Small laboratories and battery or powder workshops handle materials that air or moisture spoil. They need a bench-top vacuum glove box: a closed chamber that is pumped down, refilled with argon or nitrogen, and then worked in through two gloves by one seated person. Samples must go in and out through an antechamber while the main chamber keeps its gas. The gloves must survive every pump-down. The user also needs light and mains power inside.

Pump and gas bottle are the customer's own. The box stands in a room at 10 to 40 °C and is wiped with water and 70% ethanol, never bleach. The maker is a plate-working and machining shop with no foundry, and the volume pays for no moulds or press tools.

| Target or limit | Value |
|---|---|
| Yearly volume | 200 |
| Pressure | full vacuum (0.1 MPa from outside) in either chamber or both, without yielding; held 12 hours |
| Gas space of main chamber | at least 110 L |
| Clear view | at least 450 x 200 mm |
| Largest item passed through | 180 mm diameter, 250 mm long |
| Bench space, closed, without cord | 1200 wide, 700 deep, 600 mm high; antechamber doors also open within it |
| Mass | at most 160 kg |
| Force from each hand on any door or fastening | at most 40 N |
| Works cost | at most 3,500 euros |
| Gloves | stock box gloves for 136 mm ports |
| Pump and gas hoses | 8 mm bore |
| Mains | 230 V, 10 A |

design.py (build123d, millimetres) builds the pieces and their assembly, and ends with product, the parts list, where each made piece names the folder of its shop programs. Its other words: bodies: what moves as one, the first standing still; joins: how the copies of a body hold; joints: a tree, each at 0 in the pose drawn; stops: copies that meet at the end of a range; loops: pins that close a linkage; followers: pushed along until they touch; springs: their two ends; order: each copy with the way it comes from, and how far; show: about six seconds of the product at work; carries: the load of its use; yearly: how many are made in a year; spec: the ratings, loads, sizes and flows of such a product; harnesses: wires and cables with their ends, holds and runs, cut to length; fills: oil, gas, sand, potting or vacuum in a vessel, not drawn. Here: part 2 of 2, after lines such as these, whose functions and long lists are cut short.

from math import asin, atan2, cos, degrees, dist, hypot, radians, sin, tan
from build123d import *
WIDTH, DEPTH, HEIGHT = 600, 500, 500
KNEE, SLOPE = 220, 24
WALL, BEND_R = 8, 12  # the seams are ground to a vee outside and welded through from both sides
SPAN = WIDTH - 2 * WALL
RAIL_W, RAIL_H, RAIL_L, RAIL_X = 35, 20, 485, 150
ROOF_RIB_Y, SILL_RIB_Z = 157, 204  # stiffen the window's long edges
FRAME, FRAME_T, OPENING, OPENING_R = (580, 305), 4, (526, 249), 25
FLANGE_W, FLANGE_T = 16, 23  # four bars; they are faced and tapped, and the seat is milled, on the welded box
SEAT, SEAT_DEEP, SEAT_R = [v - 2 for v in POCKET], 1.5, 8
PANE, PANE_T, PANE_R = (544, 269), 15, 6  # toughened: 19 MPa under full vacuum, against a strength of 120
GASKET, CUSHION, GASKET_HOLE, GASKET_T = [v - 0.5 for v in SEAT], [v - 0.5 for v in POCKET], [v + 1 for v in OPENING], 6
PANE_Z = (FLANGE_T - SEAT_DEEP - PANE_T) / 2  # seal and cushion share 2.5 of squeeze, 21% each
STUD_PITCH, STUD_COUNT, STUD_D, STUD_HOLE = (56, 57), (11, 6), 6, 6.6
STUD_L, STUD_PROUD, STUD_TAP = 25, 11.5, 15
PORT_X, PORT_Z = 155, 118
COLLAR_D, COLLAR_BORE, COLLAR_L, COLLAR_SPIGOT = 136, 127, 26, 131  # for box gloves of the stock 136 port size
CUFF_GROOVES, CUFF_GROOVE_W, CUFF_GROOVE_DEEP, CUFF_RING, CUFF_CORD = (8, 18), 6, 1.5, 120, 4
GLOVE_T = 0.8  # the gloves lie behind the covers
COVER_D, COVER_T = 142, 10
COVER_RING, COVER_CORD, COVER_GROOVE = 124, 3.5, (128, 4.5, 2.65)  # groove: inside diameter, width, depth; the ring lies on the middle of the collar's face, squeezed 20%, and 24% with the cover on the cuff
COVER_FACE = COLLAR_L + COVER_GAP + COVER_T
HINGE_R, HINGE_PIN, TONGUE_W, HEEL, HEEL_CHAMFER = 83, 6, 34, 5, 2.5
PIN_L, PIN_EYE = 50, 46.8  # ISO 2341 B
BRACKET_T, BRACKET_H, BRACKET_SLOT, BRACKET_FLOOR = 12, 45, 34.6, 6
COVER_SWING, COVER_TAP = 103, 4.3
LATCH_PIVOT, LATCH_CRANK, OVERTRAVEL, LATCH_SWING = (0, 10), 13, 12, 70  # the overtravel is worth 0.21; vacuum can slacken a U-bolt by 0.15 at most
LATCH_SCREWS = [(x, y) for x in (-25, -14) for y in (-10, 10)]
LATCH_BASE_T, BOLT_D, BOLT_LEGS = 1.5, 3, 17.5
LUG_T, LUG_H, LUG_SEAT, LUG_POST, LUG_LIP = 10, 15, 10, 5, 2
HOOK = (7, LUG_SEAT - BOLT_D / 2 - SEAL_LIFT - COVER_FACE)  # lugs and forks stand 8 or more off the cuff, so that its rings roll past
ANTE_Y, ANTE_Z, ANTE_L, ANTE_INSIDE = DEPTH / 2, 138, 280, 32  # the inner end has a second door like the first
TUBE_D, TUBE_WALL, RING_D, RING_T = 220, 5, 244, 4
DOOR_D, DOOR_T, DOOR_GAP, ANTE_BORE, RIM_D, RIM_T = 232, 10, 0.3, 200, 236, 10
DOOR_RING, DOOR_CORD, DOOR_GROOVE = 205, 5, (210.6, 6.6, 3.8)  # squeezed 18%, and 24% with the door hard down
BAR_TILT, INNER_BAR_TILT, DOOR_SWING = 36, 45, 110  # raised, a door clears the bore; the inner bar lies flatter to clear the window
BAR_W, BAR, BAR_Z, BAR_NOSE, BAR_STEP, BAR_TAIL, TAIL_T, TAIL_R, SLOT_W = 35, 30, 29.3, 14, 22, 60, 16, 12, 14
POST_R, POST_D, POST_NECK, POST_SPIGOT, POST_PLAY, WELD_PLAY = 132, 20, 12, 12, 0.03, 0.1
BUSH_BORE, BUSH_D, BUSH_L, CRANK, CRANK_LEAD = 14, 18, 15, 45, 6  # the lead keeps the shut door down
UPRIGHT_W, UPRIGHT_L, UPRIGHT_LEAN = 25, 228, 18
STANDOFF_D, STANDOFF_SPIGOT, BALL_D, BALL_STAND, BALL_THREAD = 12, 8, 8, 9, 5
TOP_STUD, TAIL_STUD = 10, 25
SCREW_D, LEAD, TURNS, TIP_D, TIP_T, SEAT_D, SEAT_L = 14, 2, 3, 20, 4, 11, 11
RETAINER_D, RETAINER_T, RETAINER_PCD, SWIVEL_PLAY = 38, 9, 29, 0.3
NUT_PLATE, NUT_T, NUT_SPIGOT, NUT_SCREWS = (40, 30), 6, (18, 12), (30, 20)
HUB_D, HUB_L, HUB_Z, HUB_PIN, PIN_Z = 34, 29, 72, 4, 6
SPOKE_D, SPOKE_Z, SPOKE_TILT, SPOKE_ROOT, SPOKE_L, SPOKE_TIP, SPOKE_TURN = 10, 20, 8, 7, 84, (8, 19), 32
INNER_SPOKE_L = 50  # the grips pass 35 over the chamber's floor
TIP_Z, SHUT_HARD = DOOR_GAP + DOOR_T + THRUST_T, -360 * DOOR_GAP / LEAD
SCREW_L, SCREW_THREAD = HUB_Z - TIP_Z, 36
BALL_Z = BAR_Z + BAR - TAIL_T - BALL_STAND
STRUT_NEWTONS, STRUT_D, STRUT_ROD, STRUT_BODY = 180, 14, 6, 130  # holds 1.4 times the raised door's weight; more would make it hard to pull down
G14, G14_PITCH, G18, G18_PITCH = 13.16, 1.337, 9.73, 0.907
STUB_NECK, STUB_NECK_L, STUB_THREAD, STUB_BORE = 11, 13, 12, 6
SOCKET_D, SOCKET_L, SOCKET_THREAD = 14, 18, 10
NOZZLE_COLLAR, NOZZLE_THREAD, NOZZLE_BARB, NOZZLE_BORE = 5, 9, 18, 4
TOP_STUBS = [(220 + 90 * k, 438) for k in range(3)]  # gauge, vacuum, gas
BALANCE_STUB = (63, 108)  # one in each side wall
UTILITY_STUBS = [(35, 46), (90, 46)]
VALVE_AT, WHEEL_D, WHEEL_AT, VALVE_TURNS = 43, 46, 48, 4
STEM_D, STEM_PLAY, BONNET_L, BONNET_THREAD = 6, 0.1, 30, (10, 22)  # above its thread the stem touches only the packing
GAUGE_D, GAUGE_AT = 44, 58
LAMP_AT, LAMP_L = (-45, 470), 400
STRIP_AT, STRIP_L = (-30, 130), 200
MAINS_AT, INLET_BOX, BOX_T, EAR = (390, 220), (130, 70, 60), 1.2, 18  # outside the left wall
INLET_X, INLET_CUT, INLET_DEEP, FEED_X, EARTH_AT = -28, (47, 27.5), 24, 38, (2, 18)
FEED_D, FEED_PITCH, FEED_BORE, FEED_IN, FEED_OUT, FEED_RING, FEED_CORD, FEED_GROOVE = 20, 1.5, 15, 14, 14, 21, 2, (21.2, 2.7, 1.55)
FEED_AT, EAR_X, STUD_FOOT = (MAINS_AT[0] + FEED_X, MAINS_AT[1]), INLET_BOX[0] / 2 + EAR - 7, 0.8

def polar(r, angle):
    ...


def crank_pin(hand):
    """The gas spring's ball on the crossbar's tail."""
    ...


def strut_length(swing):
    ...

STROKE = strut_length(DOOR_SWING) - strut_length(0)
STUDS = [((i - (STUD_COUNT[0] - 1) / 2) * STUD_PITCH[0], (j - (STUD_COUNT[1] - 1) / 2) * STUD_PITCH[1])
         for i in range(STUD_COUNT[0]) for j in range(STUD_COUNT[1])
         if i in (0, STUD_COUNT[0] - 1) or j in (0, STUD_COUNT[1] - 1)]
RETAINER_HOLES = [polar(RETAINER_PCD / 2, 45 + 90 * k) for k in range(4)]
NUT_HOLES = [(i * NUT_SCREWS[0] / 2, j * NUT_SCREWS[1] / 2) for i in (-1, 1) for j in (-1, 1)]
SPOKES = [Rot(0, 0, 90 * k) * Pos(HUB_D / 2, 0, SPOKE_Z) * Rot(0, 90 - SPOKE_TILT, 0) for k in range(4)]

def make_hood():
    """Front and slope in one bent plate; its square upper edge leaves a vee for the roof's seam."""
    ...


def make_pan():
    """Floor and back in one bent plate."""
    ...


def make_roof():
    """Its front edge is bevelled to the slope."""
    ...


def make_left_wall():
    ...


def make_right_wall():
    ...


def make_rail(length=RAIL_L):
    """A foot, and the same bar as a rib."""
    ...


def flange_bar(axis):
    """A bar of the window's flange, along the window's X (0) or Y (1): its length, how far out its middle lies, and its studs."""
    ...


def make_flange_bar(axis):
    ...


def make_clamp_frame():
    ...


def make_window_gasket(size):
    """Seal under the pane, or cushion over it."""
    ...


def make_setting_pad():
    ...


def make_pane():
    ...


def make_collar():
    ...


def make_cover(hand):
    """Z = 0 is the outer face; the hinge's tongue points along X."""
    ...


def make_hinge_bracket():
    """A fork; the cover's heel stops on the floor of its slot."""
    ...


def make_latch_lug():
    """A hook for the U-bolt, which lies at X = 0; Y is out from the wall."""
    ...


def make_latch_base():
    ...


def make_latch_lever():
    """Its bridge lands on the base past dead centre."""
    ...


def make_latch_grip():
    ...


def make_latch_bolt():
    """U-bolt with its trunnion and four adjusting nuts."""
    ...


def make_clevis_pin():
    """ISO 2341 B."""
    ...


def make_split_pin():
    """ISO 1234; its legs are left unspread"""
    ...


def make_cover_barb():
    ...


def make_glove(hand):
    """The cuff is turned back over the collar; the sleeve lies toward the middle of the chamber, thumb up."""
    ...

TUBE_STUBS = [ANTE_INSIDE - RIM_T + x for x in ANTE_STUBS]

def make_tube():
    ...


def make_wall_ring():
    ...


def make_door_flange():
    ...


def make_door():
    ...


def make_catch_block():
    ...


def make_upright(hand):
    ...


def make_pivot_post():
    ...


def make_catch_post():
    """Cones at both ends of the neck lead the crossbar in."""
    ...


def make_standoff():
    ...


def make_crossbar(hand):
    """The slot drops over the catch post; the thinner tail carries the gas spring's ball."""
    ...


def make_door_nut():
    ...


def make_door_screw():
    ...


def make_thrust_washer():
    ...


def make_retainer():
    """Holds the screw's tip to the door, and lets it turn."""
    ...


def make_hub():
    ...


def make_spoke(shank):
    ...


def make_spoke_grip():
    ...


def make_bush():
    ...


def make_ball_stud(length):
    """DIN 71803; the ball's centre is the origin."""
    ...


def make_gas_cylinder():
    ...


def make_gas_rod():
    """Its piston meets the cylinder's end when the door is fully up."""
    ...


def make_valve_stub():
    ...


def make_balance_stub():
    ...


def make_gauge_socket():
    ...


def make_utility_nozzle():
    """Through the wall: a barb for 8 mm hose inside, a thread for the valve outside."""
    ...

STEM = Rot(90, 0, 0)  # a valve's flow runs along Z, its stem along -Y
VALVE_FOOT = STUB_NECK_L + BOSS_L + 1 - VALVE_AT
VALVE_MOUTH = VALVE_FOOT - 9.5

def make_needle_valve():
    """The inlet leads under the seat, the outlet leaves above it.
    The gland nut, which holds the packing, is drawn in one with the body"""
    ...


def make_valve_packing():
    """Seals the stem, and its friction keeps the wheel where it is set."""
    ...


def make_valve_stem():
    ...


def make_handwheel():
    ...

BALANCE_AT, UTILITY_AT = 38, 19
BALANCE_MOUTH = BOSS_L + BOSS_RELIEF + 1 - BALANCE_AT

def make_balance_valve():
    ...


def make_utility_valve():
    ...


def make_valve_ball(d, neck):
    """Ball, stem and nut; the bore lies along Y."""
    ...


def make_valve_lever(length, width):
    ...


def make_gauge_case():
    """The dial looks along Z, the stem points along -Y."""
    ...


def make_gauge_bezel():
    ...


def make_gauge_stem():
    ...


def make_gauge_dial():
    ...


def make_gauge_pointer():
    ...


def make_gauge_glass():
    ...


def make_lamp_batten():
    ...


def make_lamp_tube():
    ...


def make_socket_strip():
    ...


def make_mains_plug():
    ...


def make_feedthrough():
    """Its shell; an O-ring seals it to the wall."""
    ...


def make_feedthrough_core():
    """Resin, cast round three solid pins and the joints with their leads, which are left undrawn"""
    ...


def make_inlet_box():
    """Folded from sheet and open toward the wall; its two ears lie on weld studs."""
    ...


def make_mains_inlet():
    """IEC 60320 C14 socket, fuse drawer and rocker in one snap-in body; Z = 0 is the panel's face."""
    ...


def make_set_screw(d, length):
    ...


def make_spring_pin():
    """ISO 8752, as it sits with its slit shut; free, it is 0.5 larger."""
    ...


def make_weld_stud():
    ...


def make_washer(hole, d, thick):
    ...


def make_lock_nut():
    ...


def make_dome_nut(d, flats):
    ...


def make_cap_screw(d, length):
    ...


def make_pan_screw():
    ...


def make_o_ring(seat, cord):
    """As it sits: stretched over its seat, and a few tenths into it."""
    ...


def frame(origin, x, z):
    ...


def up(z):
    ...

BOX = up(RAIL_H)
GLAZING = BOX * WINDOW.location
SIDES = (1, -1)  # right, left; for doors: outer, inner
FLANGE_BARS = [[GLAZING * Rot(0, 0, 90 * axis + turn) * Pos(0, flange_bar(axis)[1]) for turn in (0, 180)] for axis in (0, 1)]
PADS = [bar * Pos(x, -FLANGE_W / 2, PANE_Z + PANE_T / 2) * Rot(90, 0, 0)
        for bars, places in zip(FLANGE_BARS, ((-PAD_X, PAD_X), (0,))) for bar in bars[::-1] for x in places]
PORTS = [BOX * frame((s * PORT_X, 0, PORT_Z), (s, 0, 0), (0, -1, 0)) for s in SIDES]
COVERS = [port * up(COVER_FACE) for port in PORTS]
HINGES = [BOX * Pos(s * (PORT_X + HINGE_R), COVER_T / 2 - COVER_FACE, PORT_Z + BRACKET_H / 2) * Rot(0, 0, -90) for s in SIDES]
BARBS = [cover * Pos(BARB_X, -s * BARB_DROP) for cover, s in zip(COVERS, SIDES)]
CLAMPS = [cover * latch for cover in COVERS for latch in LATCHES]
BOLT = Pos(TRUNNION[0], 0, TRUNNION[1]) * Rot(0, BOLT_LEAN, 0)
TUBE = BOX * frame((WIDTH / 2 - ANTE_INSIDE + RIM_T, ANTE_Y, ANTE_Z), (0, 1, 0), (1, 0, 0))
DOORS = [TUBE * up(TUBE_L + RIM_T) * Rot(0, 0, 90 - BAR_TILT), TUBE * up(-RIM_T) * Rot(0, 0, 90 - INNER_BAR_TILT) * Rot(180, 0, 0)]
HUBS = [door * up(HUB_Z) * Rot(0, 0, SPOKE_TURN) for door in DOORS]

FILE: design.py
UPRIGHTS = [door * Pos(POST_R, 0) * Rot(0, 0, s * UPRIGHT_LEAN) for door, s in zip(DOORS, SIDES)]
TOP_BALLS = [upright * Pos(UPRIGHT_L, 0, BALL_Z) for upright in UPRIGHTS]
TAIL_BALLS = [door * Pos(*crank_pin(s), BALL_Z) for door, s in zip(DOORS, SIDES)]


def strut(start, end, s):
    along = (end.position - start.position).normalized()
    return frame(start.position, Vector(s, 0, 0).cross(along), along)


def on_wall(y, z, side=1):
    """A stub's place on a side wall: Z outward, -Y upward."""
    return BOX * frame((side * WIDTH / 2, y, z), (0, -side, 0), (side, 0, 0))


def on_tube(z):
    """A stub's place on the antechamber: Z upward, -Y toward the front."""
    return Pos((TUBE * Pos(0, TUBE_D / 2, z)).position)


def on_back(x, z):
    return BOX * frame((x, DEPTH - WALL, z), (1, 0, 0), (0, -1, 0))


NEEDLE_STUBS = [on_wall(*p) for p in TOP_STUBS[1:]] + [on_tube(z) for z in TUBE_STUBS[::2]]
NEEDLES = [stub * up(VALVE_AT) for stub in NEEDLE_STUBS]
BALANCE_STUBS = [on_wall(*BALANCE_STUB, s) for s in SIDES]
BALANCES = [stub * up(BALANCE_AT) for stub in BALANCE_STUBS]
NOZZLES = [on_wall(*p) for p in UTILITY_STUBS]
UTILITIES = [nozzle * up(UTILITY_AT) for nozzle in NOZZLES]
SOCKETS = [on_wall(*TOP_STUBS[0]) * Rot(0, 0, 90), on_tube(TUBE_STUBS[1])]
GAUGES = [socket * up(GAUGE_AT) * STEM for socket in SOCKETS]
LAMP = BOX * Pos(*LAMP_AT, HEIGHT - WALL) * Rot(180, 0, 0)
STRIP = on_back(*STRIP_AT)
INLET_BASE = on_wall(*MAINS_AT, -1)
INLET, FEED, EARTH = INLET_BASE * Pos(INLET_X, 0, INLET_BOX[2]), INLET_BASE * Pos(FEED_X, 0), INLET_BASE * Pos(EARTH_AT)
FIXINGS = [unit * Pos(s * x, 0) for unit, x in ((LAMP, LAMP_L / 2 + 10), (STRIP, STRIP_L / 2 + 10), (INLET_BASE, EAR_X)) for s in SIDES]
PLUG = frame((-250, DEPTH + 150, 18), (0, 1, 0), (-1, 0, 0))

if __name__ == "__main__":
    rail, rib, collar, lug = make_rail(), make_rail(SPAN), make_collar(), make_latch_lug()
    stud, washer, dome_nut = make_set_screw(STUD_D, STUD_L), make_washer(6.4, 12, 1.6), make_dome_nut(STUD_D, 10)
    latch_base, latch_lever, latch_grip, latch_bolt = make_latch_base(), make_latch_lever(), make_latch_grip(), make_latch_bolt()
    pan_screw, nut_screw, retainer_screw = make_pan_screw(), make_cap_screw(5, 16), make_cap_screw(4, 14)
    spoke_grip, valve_stub = make_spoke_grip(), make_valve_stub()
    needle_valve, valve_stem, handwheel = make_needle_valve(), make_valve_stem(), make_handwheel()
    assembly = Compound(children=[
        BOX * make_pan(),  # Pan-1
        BOX * make_hood(),  # Hood-1
        BOX * up(HEIGHT - WALL) * make_roof(),  # Roof-1
        BOX * Plane.YZ.offset(SPAN / 2).location * make_right_wall(),  # Right wall-1
        BOX * Plane.YZ.offset(-WIDTH / 2).location * make_left_wall(),  # Left wall-1
        *[Pos(s * RAIL_X, 0, RAIL_H / 2) * Rot(-90, 0, 0) * rail for s in SIDES],  # Foot rail
        *[BOX * Pos(s * RAIL_X, DEPTH + RAIL_H / 2, HEIGHT - RAIL_L) * rail for s in SIDES],  # Back rib
        BOX * frame((-SPAN / 2, ROOF_RIB_Y, HEIGHT - WALL - RAIL_H / 2), (0, 1, 0), (1, 0, 0)) * rib,  # Roof rib-1
        BOX * frame((-SPAN / 2, WALL + RAIL_W / 2, SILL_RIB_Z), (0, 1, 0), (1, 0, 0)) * rib,  # Sill rib-1
        *[place * make_flange_bar(0) for place in FLANGE_BARS[0]],  # Window flange rail
        *[place * make_flange_bar(1) for place in FLANGE_BARS[1]],  # Window flange stile
        GLAZING * up(-SEAT_DEEP) * make_window_gasket(GASKET),  # Window gasket-1
        GLAZING * up(FLANGE_T - GASKET_T) * make_window_gasket(CUSHION),  # Window cushion-1
        *[place * make_setting_pad() for place in PADS],  # Setting pad
        GLAZING * up(PANE_Z) * make_pane(),  # Pane-1
        GLAZING * up(FLANGE_T) * make_clamp_frame(),  # Clamp frame-1
        *[GLAZING * Pos(x, y, FLANGE_T + STUD_PROUD) * stud for x, y in STUDS],  # Window stud
        *[GLAZING * Pos(x, y, FLANGE_T + FRAME_T) * washer for x, y in STUDS],  # Window washer
        *[GLAZING * Pos(x, y, FLANGE_T + FRAME_T + 1.6) * dome_nut for x, y in STUDS],  # Window nut
        *[port * collar for port in PORTS],  # Collar
        BOX * frame((PORT_X, 0, PORT_Z), (1, 0, 0), (0, -1, 0)) * make_glove(1),  # Right glove-1
        BOX * frame((-PORT_X, 0, PORT_Z), (1, 0, 0), (0, -1, 0)) * make_glove(-1),  # Left glove-1
        *[port * up(z) * make_o_ring(COLLAR_D - 2 * (CUFF_GROOVE_DEEP - GLOVE_T), CUFF_CORD) for port in PORTS for z in CUFF_GROOVES],  # Cuff ring
        COVERS[0] * make_cover(1),  # Right cover-1
        COVERS[1] * make_cover(-1),  # Left cover-1
        *[place * up(COVER_GROOVE[2] / 2 - COVER_T) * make_o_ring(COVER_GROOVE[0], COVER_CORD) for place in COVERS],  # Cover seal
        *[place * make_cover_barb() for place in BARBS],  # Cover barb
        *[port * Pos(HINGE_R, 0) * make_hinge_bracket() for port in PORTS],  # Hinge bracket
        *[place * make_clevis_pin() for place in HINGES],  # Hinge pin
        *[place * up(-PIN_EYE) * Rot(0, 90, 0) * make_split_pin() for place in HINGES],  # Split pin
        *[place * Pos(HOOK[0], LUG_T / 2, -COVER_FACE) * Rot(90, 0, 0) * lug for place in CLAMPS],  # Latch lug
        *[place * latch_base for place in CLAMPS],  # Latch base
        *[place * latch_lever for place in CLAMPS],  # Latch lever
        *[place * latch_grip for place in CLAMPS],  # Latch grip
        *[place * BOLT * latch_bolt for place in CLAMPS],  # Latch bolt
        *[place * Pos(x, y, LATCH_BASE_T) * pan_screw for place in CLAMPS for x, y in LATCH_SCREWS],  # Latch screw
        TUBE * make_tube(),  # Antechamber tube-1
        TUBE * up(ANTE_INSIDE - RIM_T) * make_wall_ring(),  # Wall ring-1
        DOORS[0] * make_door_flange(),  # Door flange-1
        DOORS[1] * make_door_flange(),  # Inner door flange-1
        *[door * up((DOOR_GAP - DOOR_GROOVE[2]) / 2) * make_o_ring(DOOR_GROOVE[0], DOOR_CORD) for door in DOORS],  # Door seal
        DOORS[0] * Pos(-POST_R, 0) * Rot(0, 0, 180) * make_catch_block(),  # Catch block-1
        DOORS[1] * Pos(-POST_R, 0) * Rot(0, 0, 180) * make_catch_block(),  # Inner catch block-1
        DOORS[0] * Pos(-POST_R, 0) * make_catch_post(),  # Catch post-1
        DOORS[1] * Pos(-POST_R, 0) * make_catch_post(),  # Inner catch post-1
        UPRIGHTS[0] * make_upright(1),  # Outer upright-1
        UPRIGHTS[1] * make_upright(-1),  # Inner upright-1
        DOORS[0] * Pos(POST_R, 0) * make_pivot_post(),  # Pivot post-1
        DOORS[1] * Pos(POST_R, 0) * make_pivot_post(),  # Inner pivot post-1
        TOP_BALLS[0] * up(-BALL_Z) * make_standoff(),  # Standoff-1
        TOP_BALLS[1] * up(-BALL_Z) * make_standoff(),  # Inner standoff-1
        DOORS[0] * up(BAR_Z) * make_crossbar(1),  # Outer crossbar-1
        DOORS[1] * up(BAR_Z) * make_crossbar(-1),  # Inner crossbar-1
        *[door * Pos(POST_R, 0, BAR_Z + z) * make_bush() for door in DOORS for z in (0, BAR - BUSH_L)],  # Pivot bush
        *[door * Pos(POST_R, 0, BAR_Z + BAR) * make_washer(10.5, 20, 2) for door in DOORS],  # Pivot washer
        *[door * Pos(POST_R, 0, BAR_Z + BAR + 2) * make_dome_nut(10, 16) for door in DOORS],  # Pivot nut
        *[door * up(BAR_Z + BAR) * make_door_nut() for door in DOORS],  # Door nut
        *[door * Pos(x, y, BAR_Z + BAR + NUT_T) * nut_screw for door in DOORS for x, y in NUT_HOLES],  # Nut screw
        *[hub * up(-SCREW_L) * make_door_screw() for hub in HUBS],  # Door screw
        *[door * up(DOOR_GAP) * make_door() for door in DOORS],  # Door
        *[door * up(DOOR_GAP + DOOR_T) * make_thrust_washer() for door in DOORS],  # Thrust washer
        *[door * up(DOOR_GAP + DOOR_T) * make_retainer() for door in DOORS],  # Retainer
        *[door * Pos(x, y, DOOR_GAP + DOOR_T + RETAINER_T) * retainer_screw for door in DOORS for x, y in RETAINER_HOLES],  # Retainer screw
        *[hub * make_hub() for hub in HUBS],  # Hub
        *[hub * up(PIN_Z) * Rot(0, 0, 45) * Rot(0, 90, 0) * up(-16) * make_spring_pin() for hub in HUBS],  # Hub pin
        *[HUBS[0] * place * make_spoke(SPOKE_L) for place in SPOKES],  # Spoke
        *[HUBS[1] * place * make_spoke(INNER_SPOKE_L) for place in SPOKES],  # Inner spoke
        *[hub * place * up(shank - SPOKE_ROOT) * spoke_grip for hub, shank in zip(HUBS, (SPOKE_L, INNER_SPOKE_L)) for place in SPOKES],  # Spoke grip
        *[place * make_ball_stud(TOP_STUD) for place in TOP_BALLS],  # Ball stud
        *[place * Rot(180, 0, 0) * make_ball_stud(TAIL_STUD) for place in TAIL_BALLS],  # Tail stud
        *[place * up(BALL_STAND + TAIL_T) * make_lock_nut() for place in TAIL_BALLS],  # Tail nut
        *[strut(top, tail, s) * make_gas_cylinder() for top, tail, s in zip(TOP_BALLS, TAIL_BALLS, SIDES)],  # Gas spring cylinder
        *[strut(tail, top, s) * make_gas_rod() for top, tail, s in zip(TOP_BALLS, TAIL_BALLS, SIDES)],  # Gas spring rod
        *[place * valve_stub for place in NEEDLE_STUBS],  # Valve stub
        *[place * make_balance_stub() for place in BALANCE_STUBS],  # Balance stub
        *[place * needle_valve for place in NEEDLES],  # Needle valve
        *[place * STEM * up(BONNET_L) * make_valve_packing() for place in NEEDLES],  # Valve packing
        *[place * STEM * valve_stem for place in NEEDLES],  # Valve stem
        *[place * STEM * up(WHEEL_AT) * handwheel for place in NEEDLES],  # Handwheel
        *[place * make_balance_valve() for place in BALANCES],  # Balance valve
        *[place * STEM * make_valve_ball(12, 13) for place in BALANCES],  # Balance ball
        *[place * STEM * up(13) * Rot(0, 0, 180) * make_valve_lever(28, 10) for place in BALANCES],  # Balance lever
        *[place * make_utility_nozzle() for place in NOZZLES],  # Utility nozzle
        *[place * make_utility_valve() for place in UTILITIES],  # Utility valve
        *[place * STEM * make_valve_ball(8, 10.5) for place in UTILITIES],  # Utility ball
        *[place * STEM * up(10.5) * make_valve_lever(26, 7) for place in UTILITIES],  # Utility lever
        *[place * make_gauge_socket() for place in SOCKETS],  # Gauge socket
        *[place * up(SOCKET_L) * make_gauge_stem() for place in SOCKETS],  # Gauge stem
        *[place * make_gauge_case() for place in GAUGES],  # Gauge case
        *[place * up(7) * make_gauge_bezel() for place in GAUGES],  # Gauge bezel
        *[place * up(7) * make_gauge_dial() for place in GAUGES],  # Gauge dial
        *[place * up(9) * Rot(0, 0, 225) * make_gauge_pointer() for place in GAUGES],  # Gauge pointer
        *[place * up(11) * make_gauge_glass() for place in GAUGES],  # Gauge glass
        LAMP * make_lamp_batten(),  # Lamp batten-1
        LAMP * up(23) * make_lamp_tube(),  # Lamp tube-1
        STRIP * make_socket_strip(),  # Socket strip-1
        *[place * make_weld_stud() for place in FIXINGS],  # Weld stud
        *[place * up(2) * make_dome_nut(4, 7) for place in FIXINGS],  # Fixing nut
        PLUG * make_mains_plug(),  # Mains plug-1
        EARTH * make_weld_stud(),  # Earth stud-1
        EARTH * up(1.6) * make_washer(4.3, 8, 0.5),  # Earth lock washer-1
        EARTH * up(2.1) * make_dome_nut(4, 7),  # Earth nut-1
        FEED * make_feedthrough(),  # Feedthrough-1
        FEED * make_feedthrough_core(),  # Feedthrough core-1
        FEED * up(FEED_GROOVE[2] / 2) * make_o_ring(FEED_RING + 0.4, FEED_CORD),  # Feedthrough seal-1
        INLET_BASE * make_inlet_box(),  # Inlet box-1
        INLET * make_mains_inlet(),  # Mains inlet-1
    ])

SS = "stainless steel 304"
WHITE, BARE = "#e6e6e8 paint", "stainless steel"


def at(place, x=0, y=0, z=0):
    return [round(v, 3) for v in (place * Pos(x, y, z)).position]


def way(place, x=0, y=0, z=1):
    return [round(v, 5) for v in (place * Pos(x, y, z)).position - place.position]


def made(folder, finish, material=SS, **more):
    return {"folder": folder, "material": material, "finish": finish, **more}


def unit(name, finish=BARE, material=SS, **more):
    return {"bought": name, "finish": finish, "material": material, **more}


def thread(male, d, pitch, start, end, place=Pos()):
    return {"male": male, "d": d, "pitch": pitch, "from": at(place, z=start), "to": at(place, z=end)}


LATCH = "vertical latch toggle clamp with M3 U-bolt, operating force 30 N at the grip, holding capacity 1000 N"  # the U-bolt's nuts set the operating force
GAS_SPRING = f"gas spring 14/6, stroke 80 mm, {strut_length(DOOR_SWING):.0f} long, {STRUT_NEWTONS} N"
NEEDLE = "stainless needle valve G1/4 with PTFE packing and 8 mm hose tail, seating torque 600 N mm"
BALANCE = "stainless ball valve G1/4 with 4 mm hose tail"
UTILITY = "brass mini ball valve G1/8 with 6 mm hose tail"
GAUGE = "vacuum gauge NG40, -0.1 to 0 MPa, G1/8"
LAMP_UNIT = "LED tube lamp 230 V 8 W with switch"
FEED_UNIT = "hermetic vacuum feedthrough M20x1.5, 3 poles, 250 V 16 A, with potted leads"

pieces = {
    "Pan": made("pan", WHITE, inside=BARE),
    "Hood": made("hood", WHITE, inside=BARE),
    "Roof": made("roof", WHITE, inside=BARE),
    "Right wall": made("right_wall", WHITE, inside=BARE),
    "Left wall": made("left_wall", WHITE, inside=BARE),
    "Foot rail": made("rail", WHITE),
    "Back rib": made("rail", WHITE),
    "Roof rib": made("roof_rib", BARE),
    "Sill rib": made("roof_rib", BARE),
    **{name: made(folder, WHITE, threads=[thread(False, STUD_D, 1, FLANGE_T, FLANGE_T - STUD_TAP, Pos(p)) for p in flange_bar(axis)[2]])
       for axis, (name, folder) in enumerate((("Window flange rail", "flange_rail"), ("Window flange stile", "flange_stile")))},
    "Window gasket": made("window_gasket", "#4a2420 rubber", "rubber NBR"),
    "Window cushion": made("window_cushion", "#4a2420 rubber", "rubber NBR"),
    "Setting pad": made("setting_pad", "#4a2420 rubber", "rubber NBR"),
    "Pane": unit(f"toughened, heat-soaked safety glass EN 14179, {PANE[0]} x {PANE[1]} x {PANE_T}, edges ground", "clear", "soda-lime glass"),
    "Clamp frame": made("clamp_frame", WHITE),
    "Window stud": unit(f"ISO4026 M6x{STUD_L}"),  # driven to a depth stop, with thread locker
    "Window washer": unit("ISO7089 M6"),
    "Window nut": unit("DIN1587 M6"),
    "Collar": made("collar", BARE),
    "Right glove": unit(f"dipped latex box glove for a {COLLAR_D} port, right, 0.8 mm", "black rubber", "rubber NR", grams=170),
    "Left glove": unit(f"dipped latex box glove for a {COLLAR_D} port, left, 0.8 mm", "black rubber", "rubber NR", grams=170),
    "Cuff ring": unit(f"O-ring {CUFF_RING}x{CUFF_CORD}, stretched 12% over the cuff", "black rubber", "rubber NBR"),
    "Right cover": made("right_cover", WHITE),
    "Left cover": made("left_cover", WHITE),
    "Cover seal": unit(f"O-ring {COVER_RING}x{COVER_CORD}, 80 Shore A, stretched 3% in its groove", "black rubber", "rubber NBR"),
    "Cover barb": unit("hose barb M5 for 4 mm hose, with sealing ring", threads=[thread(True, 5, 0.8, 0, -6)]),
    "Hinge bracket": made("hinge_bracket", WHITE),
    "Hinge pin": unit("clevis pin ISO 2341 B 6x50", "zinc steel", "free-cutting steel 11SMnPb30"),
    "Split pin": unit("split pin ISO 1234 1.6x10"),
    "Latch lug": made("latch_lug", WHITE),
    "Latch base": unit(LATCH, "zinc steel", "steel DC01"),
    "Latch lever": unit(LATCH, "zinc steel", "steel DC01"),
    "Latch grip": unit(LATCH, "#e02818 plastic", "PVC"),
    "Latch bolt": unit(LATCH, "zinc steel", "bolt steel 23MnB4"),
    "Latch screw": unit("ISO7045 M3x5"),
    "Antechamber tube": made("tube", WHITE, inside=BARE),
    "Wall ring": made("wall_ring", WHITE),
    "Door flange": made("door_flange", WHITE),
    "Door seal": unit(f"O-ring {DOOR_RING}x{DOOR_CORD}, stretched 3% in its groove", "black rubber", "rubber NBR"),
    "Catch block": made("catch_block", WHITE),
    "Catch post": made("catch_post", WHITE),
    "Outer upright": made("outer_upright", WHITE),
    "Inner upright": made("inner_upright", BARE),
    "Pivot post": made("pivot_post", WHITE),
    "Standoff": made("standoff", WHITE),
    "Inner door flange": made("inner_door_flange", BARE),
    "Inner catch block": made("inner_catch_block", BARE),
    "Inner catch post": made("inner_catch_post", BARE),
    "Inner pivot post": made("inner_pivot_post", BARE),
    "Inner standoff": made("inner_standoff", BARE),
    "Outer crossbar": made("outer_crossbar", BARE),
    "Inner crossbar": made("inner_crossbar", BARE),
    "Pivot bush": unit(f"bronze bush ISO 4379 {BUSH_BORE}x{BUSH_D}x{BUSH_L}", "bronze", "phosphor bronze"),
    "Pivot washer": unit("ISO7089 M10"),
    "Pivot nut": unit("DIN1587 M10"),  # tight on the journal's shoulder, with thread locker
    "Door nut": made("door_nut", "nickel", "phosphor bronze", threads=[thread(False, SCREW_D, LEAD, NUT_T, -NUT_SPIGOT[1])]),
    "Nut screw": unit("ISO4762 M5x16"),
    "Door screw": made("door_screw", BARE, threads=[thread(True, SCREW_D, LEAD, SCREW_L, SCREW_L - SCREW_THREAD)]),
    "Door": made("door", BARE),
    "Thrust washer": made("thrust_washer", "bronze", "phosphor bronze"),
    "Retainer": made("retainer", "nickel", "phosphor bronze"),
    "Retainer screw": unit("ISO4762 M4x14"),
    "Hub": made("hub", BARE),
    "Hub pin": unit("slotted spring pin ISO 8752 4x32", material="stainless spring steel 301"),
    "Spoke": made("spoke", BARE),
    "Inner spoke": made("inner_spoke", BARE),
    "Spoke grip": unit("tapered handle M8, 15x35", "black plastic", "bakelite", threads=[thread(False, SPOKE_TIP[0], 1.25, 0, SPOKE_TIP[1] + 3)]),
    "Ball stud": unit("ball stud DIN 71803 C8 M5", threads=[thread(True, BALL_THREAD, 0.8, -BALL_STAND, -BALL_STAND - TOP_STUD)]),  # set with thread locker
    "Tail stud": unit(f"ball stud C8 M5x{TAIL_STUD}", threads=[thread(True, BALL_THREAD, 0.8, -BALL_STAND - 8, -BALL_STAND - TAIL_STUD)]),
    "Tail nut": unit("ISO7040 M5"),
    "Gas spring cylinder": unit(GAS_SPRING, "black paint", "steel C45"),
    "Gas spring rod": unit(GAS_SPRING, "chrome", "steel C45"),
    "Valve stub": made("valve_stub", WHITE),
    "Balance stub": made("balance_stub", WHITE),
    "Needle valve": unit(NEEDLE, threads=[thread(True, G14, G14_PITCH, VALVE_FOOT, VALVE_MOUTH), thread(False, STEM_D, 1, *BONNET_THREAD, STEM)]),
    "Valve packing": unit(NEEDLE, "white plastic", "PTFE"),
    "Valve stem": unit(NEEDLE, threads=[thread(True, STEM_D, 1, 4, 19)]),
    "Handwheel": unit(NEEDLE, "#1668c8 paint", "aluminium A380"),
    "Balance valve": unit(BALANCE, threads=[thread(False, G14, G14_PITCH, BALANCE_MOUTH, BALANCE_MOUTH + STUB_THREAD)]),
    "Balance ball": unit(BALANCE),
    "Balance lever": unit(BALANCE, "#173f8f plastic"),
    "Utility nozzle": made("utility_nozzle", WHITE),
    "Utility valve": unit(UTILITY, "brass", "brass CW617N", threads=[thread(False, G18, G18_PITCH, NOZZLE_COLLAR + 1 - UTILITY_AT, NOZZLE_COLLAR + 0.5 - UTILITY_AT + NOZZLE_THREAD)]),
    "Utility ball": unit(UTILITY, "chrome", "brass CW617N"),
    "Utility lever": unit(UTILITY, "#d02820 plastic"),
    "Gauge socket": made("gauge_socket", WHITE),
    "Gauge stem": unit(GAUGE, "brass", "brass CW617N", threads=[thread(True, G18, G18_PITCH, 2, -8)]),
    "Gauge case": unit(GAUGE, "black paint", "steel DC01", grams=35),
    "Gauge bezel": unit(GAUGE, "chrome", "steel DC01"),
    "Gauge dial": unit(GAUGE, "white paint", "aluminium 5052-H32"),
    "Gauge pointer": unit(GAUGE, "black paint", "aluminium 5052-H32"),
    "Gauge glass": unit(GAUGE, "clear", "acrylic"),
    "Lamp batten": unit(LAMP_UNIT, "grey plastic", "PC V0", grams=90),
    "Lamp tube": unit(LAMP_UNIT, "white plastic", "PC V0", grams=40),
    "Socket strip": unit("socket strip 230 V 10 A, three ways, with switch and fuse", "white plastic", "PC-ABS V0", grams=220),
    "Weld stud": unit("wide-flanged weld stud M4x6", threads=[thread(True, 4, 0.7, 6, STUD_FOOT)]),
    "Fixing nut": unit("DIN1587 M4"),
    "Earth stud": unit("wide-flanged weld stud M4x6", threads=[thread(True, 4, 0.7, 6, STUD_FOOT)]),
    "Earth lock washer": unit("toothed lock washer DIN 6798 A 4.3"),
    "Earth nut": unit("DIN1587 M4"),
    "Mains plug": unit("mains plug 230 V 16 A with earth contact", "black plastic", "PVC", grams=45),
    "Feedthrough": unit(FEED_UNIT, threads=[thread(True, FEED_D, FEED_PITCH, 0, -FEED_IN)]),
    "Feedthrough core": unit(FEED_UNIT, "black plastic", "cast epoxy", grams=10),
    "Feedthrough seal": unit(f"ORING {FEED_RING}x{FEED_CORD}", "black rubber", "rubber NBR"),
    "Inlet box": made("inlet_box", BARE),
    "Mains inlet": unit("mains inlet C14 250 V with 10 A fuse and two-pole switch, snap-in", "black plastic", "PA6 V0", grams=30),  # switched off for pumping: thin argon breaks down at 230 V
}


def copies(name, count, lot=0):
    """The names of that many copies; lot counts on to the next so many."""
    return [f"{name}-{lot * count + k + 1}" for k in range(count)]


def at_door(k, name):
    """The piece for the outer door, or its like in the chamber."""
    return f"Inner {name.lower()}" if k else name


def hinge(name, on, place, axis, kind="hinge", **more):
    return {"name": name, "type": kind, "on": on, "moves": name, "at": at(place), "axis": axis, **more}


def put(names, direction, travel=60):
    return {"put": names, "from": direction, "travel": travel}


def put_inside(names, place, *first):
    """Comes in through the window opening, by way of the chamber's middle."""
    to_middle = (GLAZING * up(-200)).position - sum(map(Vector, first), place.position)
    return {"put": names, "path": [*first, list(to_middle), way(GLAZING, z=500)]}


bodies, joints, stops, loops, followers, springs = {"box": ["Pan-1"]}, [], [], [], [], []
RAILS, STILES, PAD_NAMES = copies("Window flange rail", 2), copies("Window flange stile", 2), copies("Setting pad", 6)
joins = [[a, b, "weld"] for a, others in {  # TIG, tight on the vacuum side; the studs are stud-welded
    "Roof rib-1": ["Roof-1", "Right wall-1", "Left wall-1"],
    "Sill rib-1": ["Hood-1", "Right wall-1", "Left wall-1"],
    "Pan-1": ["Hood-1", "Roof-1", "Right wall-1", "Left wall-1", *copies("Foot rail", 2), *copies("Back rib", 2), *copies("Weld stud", 2, 1)],
    "Roof-1": ["Hood-1", "Right wall-1", "Left wall-1", *copies("Weld stud", 2)],
    "Hood-1": ["Right wall-1", "Left wall-1", *RAILS, *STILES, *copies("Collar", 2), *copies("Hinge bracket", 2), *copies("Latch lug", 6)],
    **dict.fromkeys(RAILS, STILES),
    "Right wall-1": ["Antechamber tube-1", "Wall ring-1", "Valve stub-1", "Valve stub-2", "Balance stub-1", "Gauge socket-1", *copies("Utility nozzle", 2)],
    "Left wall-1": ["Balance stub-2", *copies("Weld stud", 2, 2), "Earth stud-1"],
    "Antechamber tube-1": ["Valve stub-3", "Valve stub-4", "Gauge socket-2"],
}.items() for b in others]
joins += [[pad, bar, "glue"] for pad, bar in zip(PAD_NAMES, 2 * RAILS[1:] + 2 * RAILS[:1] + STILES[::-1])] + [["Mains inlet-1", "Inlet box-1", "snap"]]
door_welds, post_welds, door_fitting, cover_fitting, valve_fitting = [], [], [], [], []

for k, (side, door, hub, top, tail) in enumerate(zip(("outer", "inner"), DOORS, HUBS, TOP_BALLS, TAIL_BALLS)):
    n, out, pivot = k + 1, way(door), door * Pos(POST_R, 0, BAR_Z + BAR / 2)
    bar, upright, spring = f"{side.title()} crossbar-1", f"{side.title()} upright-1", [f"Gas spring cylinder-{n}", f"Gas spring rod-{n}"]
    bushes, spokes = copies("Pivot bush", 2, k), copies(at_door(k, "Spoke"), 4)
    flange, block, catch, post, standoff = [at_door(k, name) + "-1" for name in ("Door flange", "Catch block", "Catch post", "Pivot post", "Standoff")]
    bodies |= {f"{side} bar": [bar, *bushes, f"Door nut-{n}", f"Tail stud-{n}", f"Tail nut-{n}", *copies("Nut screw", 4, k)],
               f"{side} screw": [f"Door screw-{n}", f"Hub-{n}", f"Hub pin-{n}", *spokes, *copies("Spoke grip", 4, k)],
               f"{side} door": [f"Door-{n}", f"Retainer-{n}", f"Thrust washer-{n}", *copies("Retainer screw", 4, k)],
               f"{side} strut": spring[:1], f"{side} rod": spring[1:]}
    joins += [[a, b, "weld"] for a, b in ((upright, flange), (upright, post), (upright, standoff), (block, flange), (block, catch))]
    joins += [["Antechamber tube-1", name, "weld"] for name in (flange, block, upright)]
    joins += [[spoke, f"Hub-{n}", "weld"] for spoke in spokes] + [[bush, bar, "press"] for bush in bushes]
    joins += [[f"Hub pin-{n}", f"Hub-{n}", "press"], [f"Hub pin-{n}", f"Door screw-{n}", "press"], [f"Door seal-{n}", flange, "press"]]  # the ring grips by its stretch
    line = strut(top, tail, SIDES[k])
    joints += [hinge(f"{side} bar", "box", pivot, [-1, 0, 0], range=[0, DOOR_SWING], after={f"{side} screw": 360 * TURNS}, holds_by=spring),
               hinge(f"{side} screw", f"{side} bar", door * up(BAR_Z + BAR), out, "screw", pitch=LEAD, range=[SHUT_HARD, 360 * TURNS]),
               hinge(f"{side} door", f"{side} screw", door * up(TIP_Z), out),
               hinge(f"{side} strut", "box", top, [-1, 0, 0]),
               hinge(f"{side} rod", f"{side} strut", line * up(STRUT_BODY), way(line), "slide", range=[0, STROKE])]
    springs += [{"copy": spring[1], "from": ["box", at(top)], "to": [f"{side} bar", at(tail)]}]
    loops += [{"between": [f"{side} rod", f"{side} bar"], "at": at(tail), "axis": [1, 0, 0]}]
    stops += [{"joint": f"{side} bar", "at": 0, "between": [bar, catch]},
              {"joint": f"{side} bar", "at": DOOR_SWING, "between": spring},
              {"joint": f"{side} screw", "at": SHUT_HARD, "between": [f"Door-{n}", flange]},
              {"joint": f"{side} screw", "at": 360 * TURNS, "between": [f"Retainer screw-{4 * k + 1}", bar]}]
    door_welds += [put([upright, block], out), put([flange], out)]
    post_welds += [put([post, catch, standoff], out)]  # after the weldment's faces, grooves and post holes are cut
    star = [{"put": [f"Hub-{n}"]}, *[put([name], way(hub * place)) for name, place in zip(spokes + copies("Spoke grip", 4, k), 2 * SPOKES)]]
    gear = [{"put": [f"Door-{n}"]}, put([f"Thrust washer-{n}"], out), put([f"Door screw-{n}"], out), put([f"Retainer-{n}"], out, 90),
            put(copies("Retainer screw", 4, k), out, 90),
            {"group": f"{side} crossbar", "steps": [{"put": [bar]}, put(bushes[:1], way(door, z=-1)), put([bushes[1], f"Door nut-{n}"], out),
                                                    put(copies("Nut screw", 4, k), out),
                                                    put([f"Tail stud-{n}"], way(door, z=-1)), put([f"Tail nut-{n}"], out)]},
            put([f"@{side} crossbar"], out, 80), {"group": f"{side} star", "steps": star},
            put([f"@{side} star"], out), put([f"Hub pin-{n}"], way(hub, *polar(1, 45), 0))]
    swung = {"at": at(pivot), "axis": [-1, 0, 0], "angle": 90 + SLOPE - INNER_BAR_TILT}
    snapped = {"at": at(line, z=strut_length(0) / 2), "axis": way(line, 1, 0, 0), "angle": 8}
    clear, aside = way(door, z=150), way(door, 0, 45 * SIDES[k], 0)
    fit = put_inside if k else lambda names, place, *moves: {"put": names, "path": moves}
    door_fitting += [[fit([f"Door seal-{n}"], door, clear), fit([f"Ball stud-{n}"], top, clear), {"group": f"{side} gear", "steps": gear},
                      {"put": [f"@{side} gear"], "turn": swung, "path": [way(door, z=90)] + [way(GLAZING, z=700)] * k},
                      fit([f"Pivot washer-{n}"], pivot, clear), fit([f"Pivot nut-{n}"], pivot, clear),
                      {**fit(spring, line * up(strut_length(0) / 2), aside, clear), "turn": snapped}]]

for k, (side, cover) in enumerate(zip(("right", "left"), COVERS)):
    n, s, disc = k + 1, SIDES[k], f"{side.title()} cover-1"
    bodies |= {f"{side} cover": [disc, f"Cover seal-{n}", f"Cover barb-{n}", *copies("Latch base", 3, k), *copies("Latch screw", 12, k)],
               f"{side} pin": [f"Hinge pin-{n}", f"Split pin-{n}"]}
    joins += [[f"Split pin-{n}", f"Hinge pin-{n}", "crimp"], [f"Cover seal-{n}", disc, "press"]]  # legs spread, ring stretched
    cover_fitting += [{"group": f"{side} lid", "steps": [{"put": [disc]}, put([f"Cover seal-{n}"], [0, 1, 0]), put([f"Cover barb-{n}"], [0, -1, 0])]},
                      put([f"@{side} lid"], [0, -1, 0]), put([f"Hinge pin-{n}"], [0, 0, 1]), put([f"Split pin-{n}"], [0, -1, 0], 30)]
    unlatched = {}
    for m in range(3 * k + 1, 3 * k + 4):
        place, lever, bolt = CLAMPS[m - 1], f"latch {m}", f"bolt {m}"
        bodies |= {lever: [f"Latch lever-{m}", f"Latch grip-{m}"], bolt: [f"Latch bolt-{m}"]}
        joints += [hinge(lever, f"{side} cover", place * up(LATCH_PIVOT[1]), way(place, 0, 1, 0), range=[0, LATCH_SWING], holds_by=[f"Latch bolt-{m}", f"Latch lug-{m}"]),  # past dead centre
                   hinge(bolt, lever, place * BOLT, way(place, 0, -1, 0), range=[0, 90], after={lever: LATCH_SWING}, holds_by="hand")]
        followers += [{"joint": bolt, "between": [f"Latch bolt-{m}", f"Latch lug-{m}"], "pushed": True}]
        stops += [{"joint": lever, "at": 0, "between": [f"Latch lever-{m}", f"Latch base-{m}"]}]
        unlatched |= {lever: LATCH_SWING, bolt: 90}
        cover_fitting += [{"put": [f"Latch {part}-{m}" for part in ("base", "lever", "grip", "bolt")],
                           "turn": {"at": at(place, HOOK[0], 0, HOOK[1]), "axis": way(place, 0, 1, 0), "angle": 25},
                           "path": [way(place, z=-LUG_LIP - 0.3), way(place, 14, 0, 0), way(place, z=90)]}]
    cover_fitting += [put(copies("Latch screw", 12, k), [0, -1, 0])]
    joints += [hinge(f"{side} cover", "box", HINGES[k] * up(-BRACKET_H / 2), [0, 0, s], range=[0, COVER_SWING], after=unlatched, holds_by="hand"),
               hinge(f"{side} pin", "box", HINGES[k], [0, 0, 1])]
    stops += [{"joint": f"{side} cover", "at": COVER_SWING, "between": [disc, f"Hinge bracket-{n}"]}]

NEEDLE_JOINTS = ("chamber vacuum", "chamber gas", "antechamber vacuum", "antechamber gas")
for n, (name, place) in enumerate(zip(NEEDLE_JOINTS, NEEDLES), 1):
    bodies[name] = [f"Valve stem-{n}", f"Handwheel-{n}"]
    joints += [hinge(name, "box", place * STEM * up(20), way(place * STEM), "screw", pitch=1, range=[0, 360 * VALVE_TURNS], holds_by=[f"Valve stem-{n}", f"Valve packing-{n}"])]
    valve_fitting += [put([f"Needle valve-{n}", f"Valve packing-{n}", *bodies[name]], way(place))]
for kind, places in (("Balance", BALANCES), ("Utility", UTILITIES)):
    for n, place in enumerate(places, 1):
        name = f"{kind.lower()} valve {n}"
        bodies[name] = [f"{kind} ball-{n}", f"{kind} lever-{n}"]
        joints += [hinge(name, "box", place, [0, 0, -1], range=[0, 90], holds_by=[f"{kind} ball-{n}", f"{kind} valve-{n}"])]  # shuts clockwise
        valve_fitting += [put([f"{kind} valve-{n}", *bodies[name]], way(place))]
for n, (socket, place) in enumerate(zip(SOCKETS, GAUGES), 1):
    bodies[f"pointer {n}"] = [f"Gauge pointer-{n}"]
    joints += [hinge(f"pointer {n}", "box", place * up(5), way(place, z=-1), range=[0, 270], holds_by="load")]
    valve_fitting += [put([f"Gauge {part}-{n}" for part in ("stem", "case", "bezel", "dial", "pointer", "glass")], way(socket))]

FRONT, BACK, RIGHT, LEFT, UP, DOWN, NORMAL = [0, -1, 0], [0, 1, 0], [1, 0, 0], [-1, 0, 0], [0, 0, 1], [0, 0, -1], way(GLAZING)
order = [
    {"put": ["Pan-1"]}, put(copies("Foot rail", 2), DOWN), put(copies("Back rib", 2), BACK),
    put(copies("Weld stud", 2, 1), FRONT, 520),
    {"group": "antechamber", "steps": [{"put": ["Right wall-1"]}, put(["Antechamber tube-1"], RIGHT), put(["Wall ring-1"], RIGHT, 280), *door_welds, *post_welds]},
    put(["@antechamber"], RIGHT, 120),
    put(["Valve stub-1", "Valve stub-2", "Balance stub-1", "Gauge socket-1", *copies("Utility nozzle", 2)], RIGHT),
    put(["Valve stub-3", "Valve stub-4", "Gauge socket-2"], UP),
    put(["Left wall-1"], LEFT), put(["Balance stub-2", *copies("Weld stud", 2, 2), "Earth stud-1"], LEFT),
    {"group": "roof", "steps": [{"put": ["Roof-1"]}, put([*copies("Weld stud", 2), "Roof rib-1"], DOWN)]}, put(["@roof"], UP),
    {"group": "hood", "steps": [{"put": ["Hood-1"]}, put(RAILS, NORMAL), put(STILES, NORMAL), put(copies("Collar", 2), FRONT),
                                put(copies("Latch lug", 6) + copies("Hinge bracket", 2), FRONT), put(["Sill rib-1"], BACK)]},
    put(["@hood"], FRONT, 200),
    {"group": "feed", "steps": [{"put": ["Feedthrough-1", "Feedthrough core-1"]}, put(["Feedthrough seal-1"], RIGHT)]}, put(["@feed"], LEFT),
    put(["Earth lock washer-1"], LEFT), put(["Earth nut-1"], LEFT),
    {"group": "inlet", "steps": [{"put": ["Inlet box-1"]}, put(["Mains inlet-1"], LEFT)]}, put(["@inlet"], LEFT), put(copies("Fixing nut", 2, 2), LEFT),
    put_inside(["Socket strip-1"], STRIP, [0, -30, 0]), put_inside(["Lamp batten-1", "Lamp tube-1"], LAMP, [0, 0, -30]),
    *[put_inside([name], place, way(place, z=40)) for name, place in zip(copies("Fixing nut", 4), FIXINGS)],
    put(["Mains plug-1"], UP), *door_fitting[1],
    put(copies("Window stud", 30), NORMAL), put(["Window gasket-1"], NORMAL), put(PAD_NAMES[:2], NORMAL),
    put(["Pane-1"], NORMAL), put(PAD_NAMES[2:], NORMAL), put(["Window cushion-1"], NORMAL),
    put(["Clamp frame-1"], NORMAL), put(copies("Window washer", 30), NORMAL), put(copies("Window nut", 30), NORMAL),
    *door_fitting[0], *valve_fitting,
    {"put": ["Right glove-1", "Left glove-1"], "in_place": "opened"}, {"put": copies("Cuff ring", 4), "in_place": "opened"},  # stretched on by hand
    *cover_fitting,
]


def balance_hose(k):
    """Joins the pocket behind a cover to the chamber."""
    s, barb, valve = SIDES[k], BARBS[k], BALANCES[k]
    return {"name": f"{('Right', 'Left')[k]} balance hose",
            "ends": {"cover": {"on": f"Cover barb-{k + 1}", "by": "fitting", "at": at(barb, z=17), "out": way(barb)},
                     "valve": {"on": f"Balance valve-{k + 1}", "by": "fitting", "at": at(valve, z=41), "out": way(valve)}},
            "runs": [["cover", 390, [s * 153, -82, 76], [s * 180, -90, 58], [s * 240, -68, 55], [s * 315, -28, 66], [s * 385, 22, 96], [s * 403, 52, 119], "valve"]],
            "cables": [{"kind": "clear PU hose 6x4", "d": 6, "from": "cover", "to": "valve"}]}


MAINS = [["L", "1", "1", "brown", 10], ["N", "2", "2", "blue", 10], ["PE", "3", "3", "green-yellow", 10]]
harnesses = [
    {"name": "Mains cord", "after": "Mains plug-1",
     "ends": {"plug": {"on": "Mains plug-1", "by": "mould", "at": at(PLUG), "out": way(PLUG, z=-1)},
              "inlet": {"on": "Mains inlet-1", "by": "C13", "at": at(INLET, -13, 0, 2.5), "out": LEFT, "row": UP}},
     "runs": [["inlet", 1500, [-450, 365, 190], [-445, 400, 40], [-400, 510, 4], [-280, 560, 4], [100, 560, 4], [160, 605, 4], [100, 650, 4], [-150, 650, 6], "plug"]],
     "cables": [{"kind": "3x1.0 mains cable", "d": 6.3, "from": "plug", "to": "inlet", "cores": MAINS}]},
    {"name": "Inlet leads", "after": "Earth nut-1",
     "ends": {"inlet": {"on": "Mains inlet-1", "by": "spade 4.8", "at": at(INLET, 10, 0, -INLET_DEEP), "out": RIGHT, "row": UP, "pitch": 9},
              "feed": {"on": "Feedthrough core-1", "by": "lead", "at": at(FEED, z=FEED_OUT), "out": LEFT, "row": UP, "pitch": 4}},
     "runs": [["inlet", 100, "feed"]],
     "wires": [[net, f"inlet.{pin}", f"feed.{pin}", f"1.5 mm2 {colour} flex", amps] for net, pin, _, colour, amps in MAINS]},
    {"name": "Earth wire", "after": "Earth nut-1",
     "ends": {"inlet": {"on": "Mains inlet-1", "by": "spade 4.8", "at": at(INLET, -17, 0, -INLET_DEEP), "out": RIGHT},
              "stud": {"on": "Earth stud-1", "by": "ring M4", "at": at(EARTH, z=STUD_FOOT), "out": FRONT, "row": LEFT}},
     "runs": [["inlet", 95, "stud"]],
     "wires": [["PE", "inlet.1", "stud.1", "1.5 mm2 green-yellow flex"]]},
    {"name": "Strip lead", "after": "Mains plug-1",
     "ends": {"feed": {"on": "Feedthrough core-1", "by": "lead", "at": at(FEED, z=-FEED_IN), "out": RIGHT},
              "strip": {"on": "Socket strip-1", "by": "screw", "at": at(STRIP, -STRIP_L / 2, 0, 22), "out": LEFT}},
     "holds": {"tape": {"by": "tape", "on": "Pan-1", "at": at(on_back(-215, 180), z=3.5), "along": [0.8, 0, -0.6]}},
     "runs": [["feed", 115, "tape", 105, "strip"]],
     "cables": [{"kind": "3x1.0 mains cable", "d": 6.3, "from": "feed", "to": "strip", "cores": MAINS}]},
    {"name": "Lamp lead", "after": "Mains plug-1",
     "ends": {"strip": {"on": "Socket strip-1", "by": "lead", "at": at(STRIP, STRIP_L / 2, 12, 22), "out": RIGHT},
              "lamp": {"on": "Lamp batten-1", "by": "lead", "at": at(LAMP, LAMP_L / 2, 0, 24), "out": RIGHT}},
     "holds": {f"tape {n}": {"by": "tape", "on": "Pan-1", "at": at(on_back(180, z), z=3), "along": UP} for n, z in ((1, 200), (2, 300), (3, 400))},
     "runs": [["strip", 145, "tape 1", 101, "tape 2", 101, "tape 3", 90, "lamp"]],
     "cables": [{"kind": "2x0.75 mains cable", "d": 5.5, "from": "strip", "to": "lamp", "cores": [[*core[:4], 0.1] for core in MAINS[:2]]}]},
    balance_hose(0), balance_hose(1),
]


def act(name, joint, end, grip, point, by, curve, source="worked"):
    return {"act": name, "joint": joint, "from": 0, "to": end, "grip": grip, "at": point, "hold": "Pan-1", "by": by, "curve": curve, "source": source}


def gas_way(joint, valve, tail, wall, opened, shut, clear):
    """From a valve's hose tail to the wall that it stands on."""
    return {"of": "argon", "bar": 1, "in": at(valve, z=tail), "out": at(valve, z=-wall), "open": {joint: opened}, "shut": {joint: shut}, "bore": clear}


def door_acts(k, side):
    n = k + 1
    return [act(f"unscrew the {side} door", f"{side} screw", 360 * TURNS, f"Spoke grip-{4 * k + 1}", at(HUBS[k] * SPOKES[0], z=(SPOKE_L, INNER_SPOKE_L)[k] + 10),
                [[f"Door screw-{n}", f"Door nut-{n}"], [f"Door screw-{n}", f"Thrust washer-{n}"], "squeeze of the door seal"],
                [[0, 3500], [80, 1500], [160, 150], [360 * TURNS, 150]]),
            act(f"lift the {side} door", f"{side} bar", DOOR_SWING, f"{side.title()} crossbar-1", at(DOORS[k], -POST_R / 2, 0, BAR_Z + BAR / 2),
                [f"Gas spring rod-{n}"], [[0, 12 + 4 * k], [20, 4 + 3 * k], [55, -3], [DOOR_SWING, -8 - 6 * k]])]


USUAL = "estimated from usual values"
acts = [
    {"act": "hose on barb", "mate": "vacuum hose, 8 mm bore", "grip": "Needle valve-1", "at": at(NEEDLES[0], z=40), "hold": "Pan-1",
     "by": ["stretch of the hose"], "curve": [[0, 0], [5, 40], [20, 60]], "source": USUAL},
    act("open the vacuum valve", "chamber vacuum", 360 * VALVE_TURNS, "Handwheel-1", at(NEEDLES[0] * STEM, WHEEL_D / 2, 0, WHEEL_AT + 2.5),
        [["Valve stem-1", "Valve packing-1"], ["Valve stem-1", "Needle valve-1"]], [[0, 600], [20, 150], [360 * VALVE_TURNS, 150]], USUAL),
    act("shut the balance valve", "balance valve 1", 90, "Balance lever-1", at(BALANCES[0] * STEM, 0, -24, 14), ["PTFE seats"], [[0, 15], [10, 10], [90, 10]], USUAL),
    *[act("lid latch", f"latch {m}", LATCH_SWING, f"Latch grip-{m}", at(CLAMPS[m - 1], -52, 0, 32),
          ["squeeze of the cover seal", "bought latch"], [[0, 30], [OVERTRAVEL, 12], [2 * OVERTRAVEL, -10], [40, 0], [LATCH_SWING, 0.3]]) for m in (1, 4)],
    act("unhook the U-bolt", "bolt 1", 90, "Latch bolt-1", at(CLAMPS[0] * BOLT, 0, BOLT_LEGS / 2, -30), ["bought latch"], [[0, 0.3], [90, 0.3]], USUAL),
    act("swing the port cover open", "right cover", COVER_SWING, "Right cover-1", at(COVERS[0], *polar(COVER_D / 2, 135), -COVER_T / 2),
        [["Right cover-1", "Hinge pin-1"], "stiffness of the hose"], [[0, 1], [COVER_SWING, 1]], USUAL),
    *door_acts(0, "outer"), *door_acts(1, "inner"),
    act("shut a utility valve", "utility valve 1", 90, "Utility lever-1", at(UTILITIES[0] * STEM, 0, 22, 12), ["PTFE seats"], [[0, 10], [10, 7], [90, 7]], USUAL),
]

product = {
    "name": "Stainless steel vacuum glove box, 150 L",
    "yearly": 200,
    "pieces": pieces, "bodies": bodies, "joins": joins, "joints": joints, "stops": stops, "loops": loops, "followers": followers,
    "springs": springs, "order": order, "harnesses": harnesses,
    "fills": [{"in": "Hood-1", "of": "vacuum", "litres": 124}],  # 150 L is the outer block
    "carries": [{"on": ["Pan-1"], "newtons": 200}],
    "show": [{"light": True, "seconds": 0.3},
             {"move": {"antechamber gas": 720, "balance valve 1": 90, "balance valve 2": 90}, "seconds": 0.7},
             {"move": {"outer screw": 360 * TURNS, "outer door": -360 * TURNS}, "seconds": 1.2},
             {"move": {"outer bar": DOOR_SWING}, "seconds": 1.2},
             {"move": {f"latch {m}": LATCH_SWING for m in range(1, 7)}, "seconds": 0.7},
             {"move": {f"bolt {m}": 90 for m in range(1, 7)}, "seconds": 0.5},
             {"move": {"right cover": 100, "left cover": 100}, "seconds": 1.4}],
    "spec": {
        "size": [1030, None, 530], "grams": 145000, "volts": 230, "watts": 8,  # the lamp alone; the inlet is fused at 10 A
        "mates": [["Valve stub-1", "G1/4"], ["Gauge socket-1", "G1/8"], ["Utility nozzle-1", "G1/8"]],
        "wetted": ["Pan-1", "Hood-1", "Roof-1", "Right wall-1", "Left wall-1", "Pane-1", "Antechamber tube-1", "Door-1", "Door-2",
                   "Right glove-1", "Left glove-1", "Window gasket-1", "Door seal-1", "Door seal-2",
                   "Inner door flange-1", "Inner crossbar-1", "Feedthrough-1", "Utility nozzle-1", "Utility valve-1", "Valve packing-1"],
        "meets": ["water", "ethanol"], "range_c": [10, 40], "bar": -1,
        "loads": [{"in": "Hood-1", "bar": -1}, {"in": "Antechamber tube-1", "bar": -1},
                  {"on": "Door-2", "newtons": 3600, "way": LEFT}, {"on": "Right cover-1", "newtons": 1400, "way": BACK},
                  {"joint": "outer screw", "newton_metres": 5}],
        "flows": [gas_way(NEEDLE_JOINTS[n], NEEDLES[n], 45, VALVE_AT, 360 * VALVE_TURNS, 0, 3) for n in (0, 2)]  # each gas valve is like its neighbour
        + [gas_way("balance valve 1", BALANCES[0], 38, BALANCE_AT, 0, 90, 2)],
        "acts": acts,
    },
}
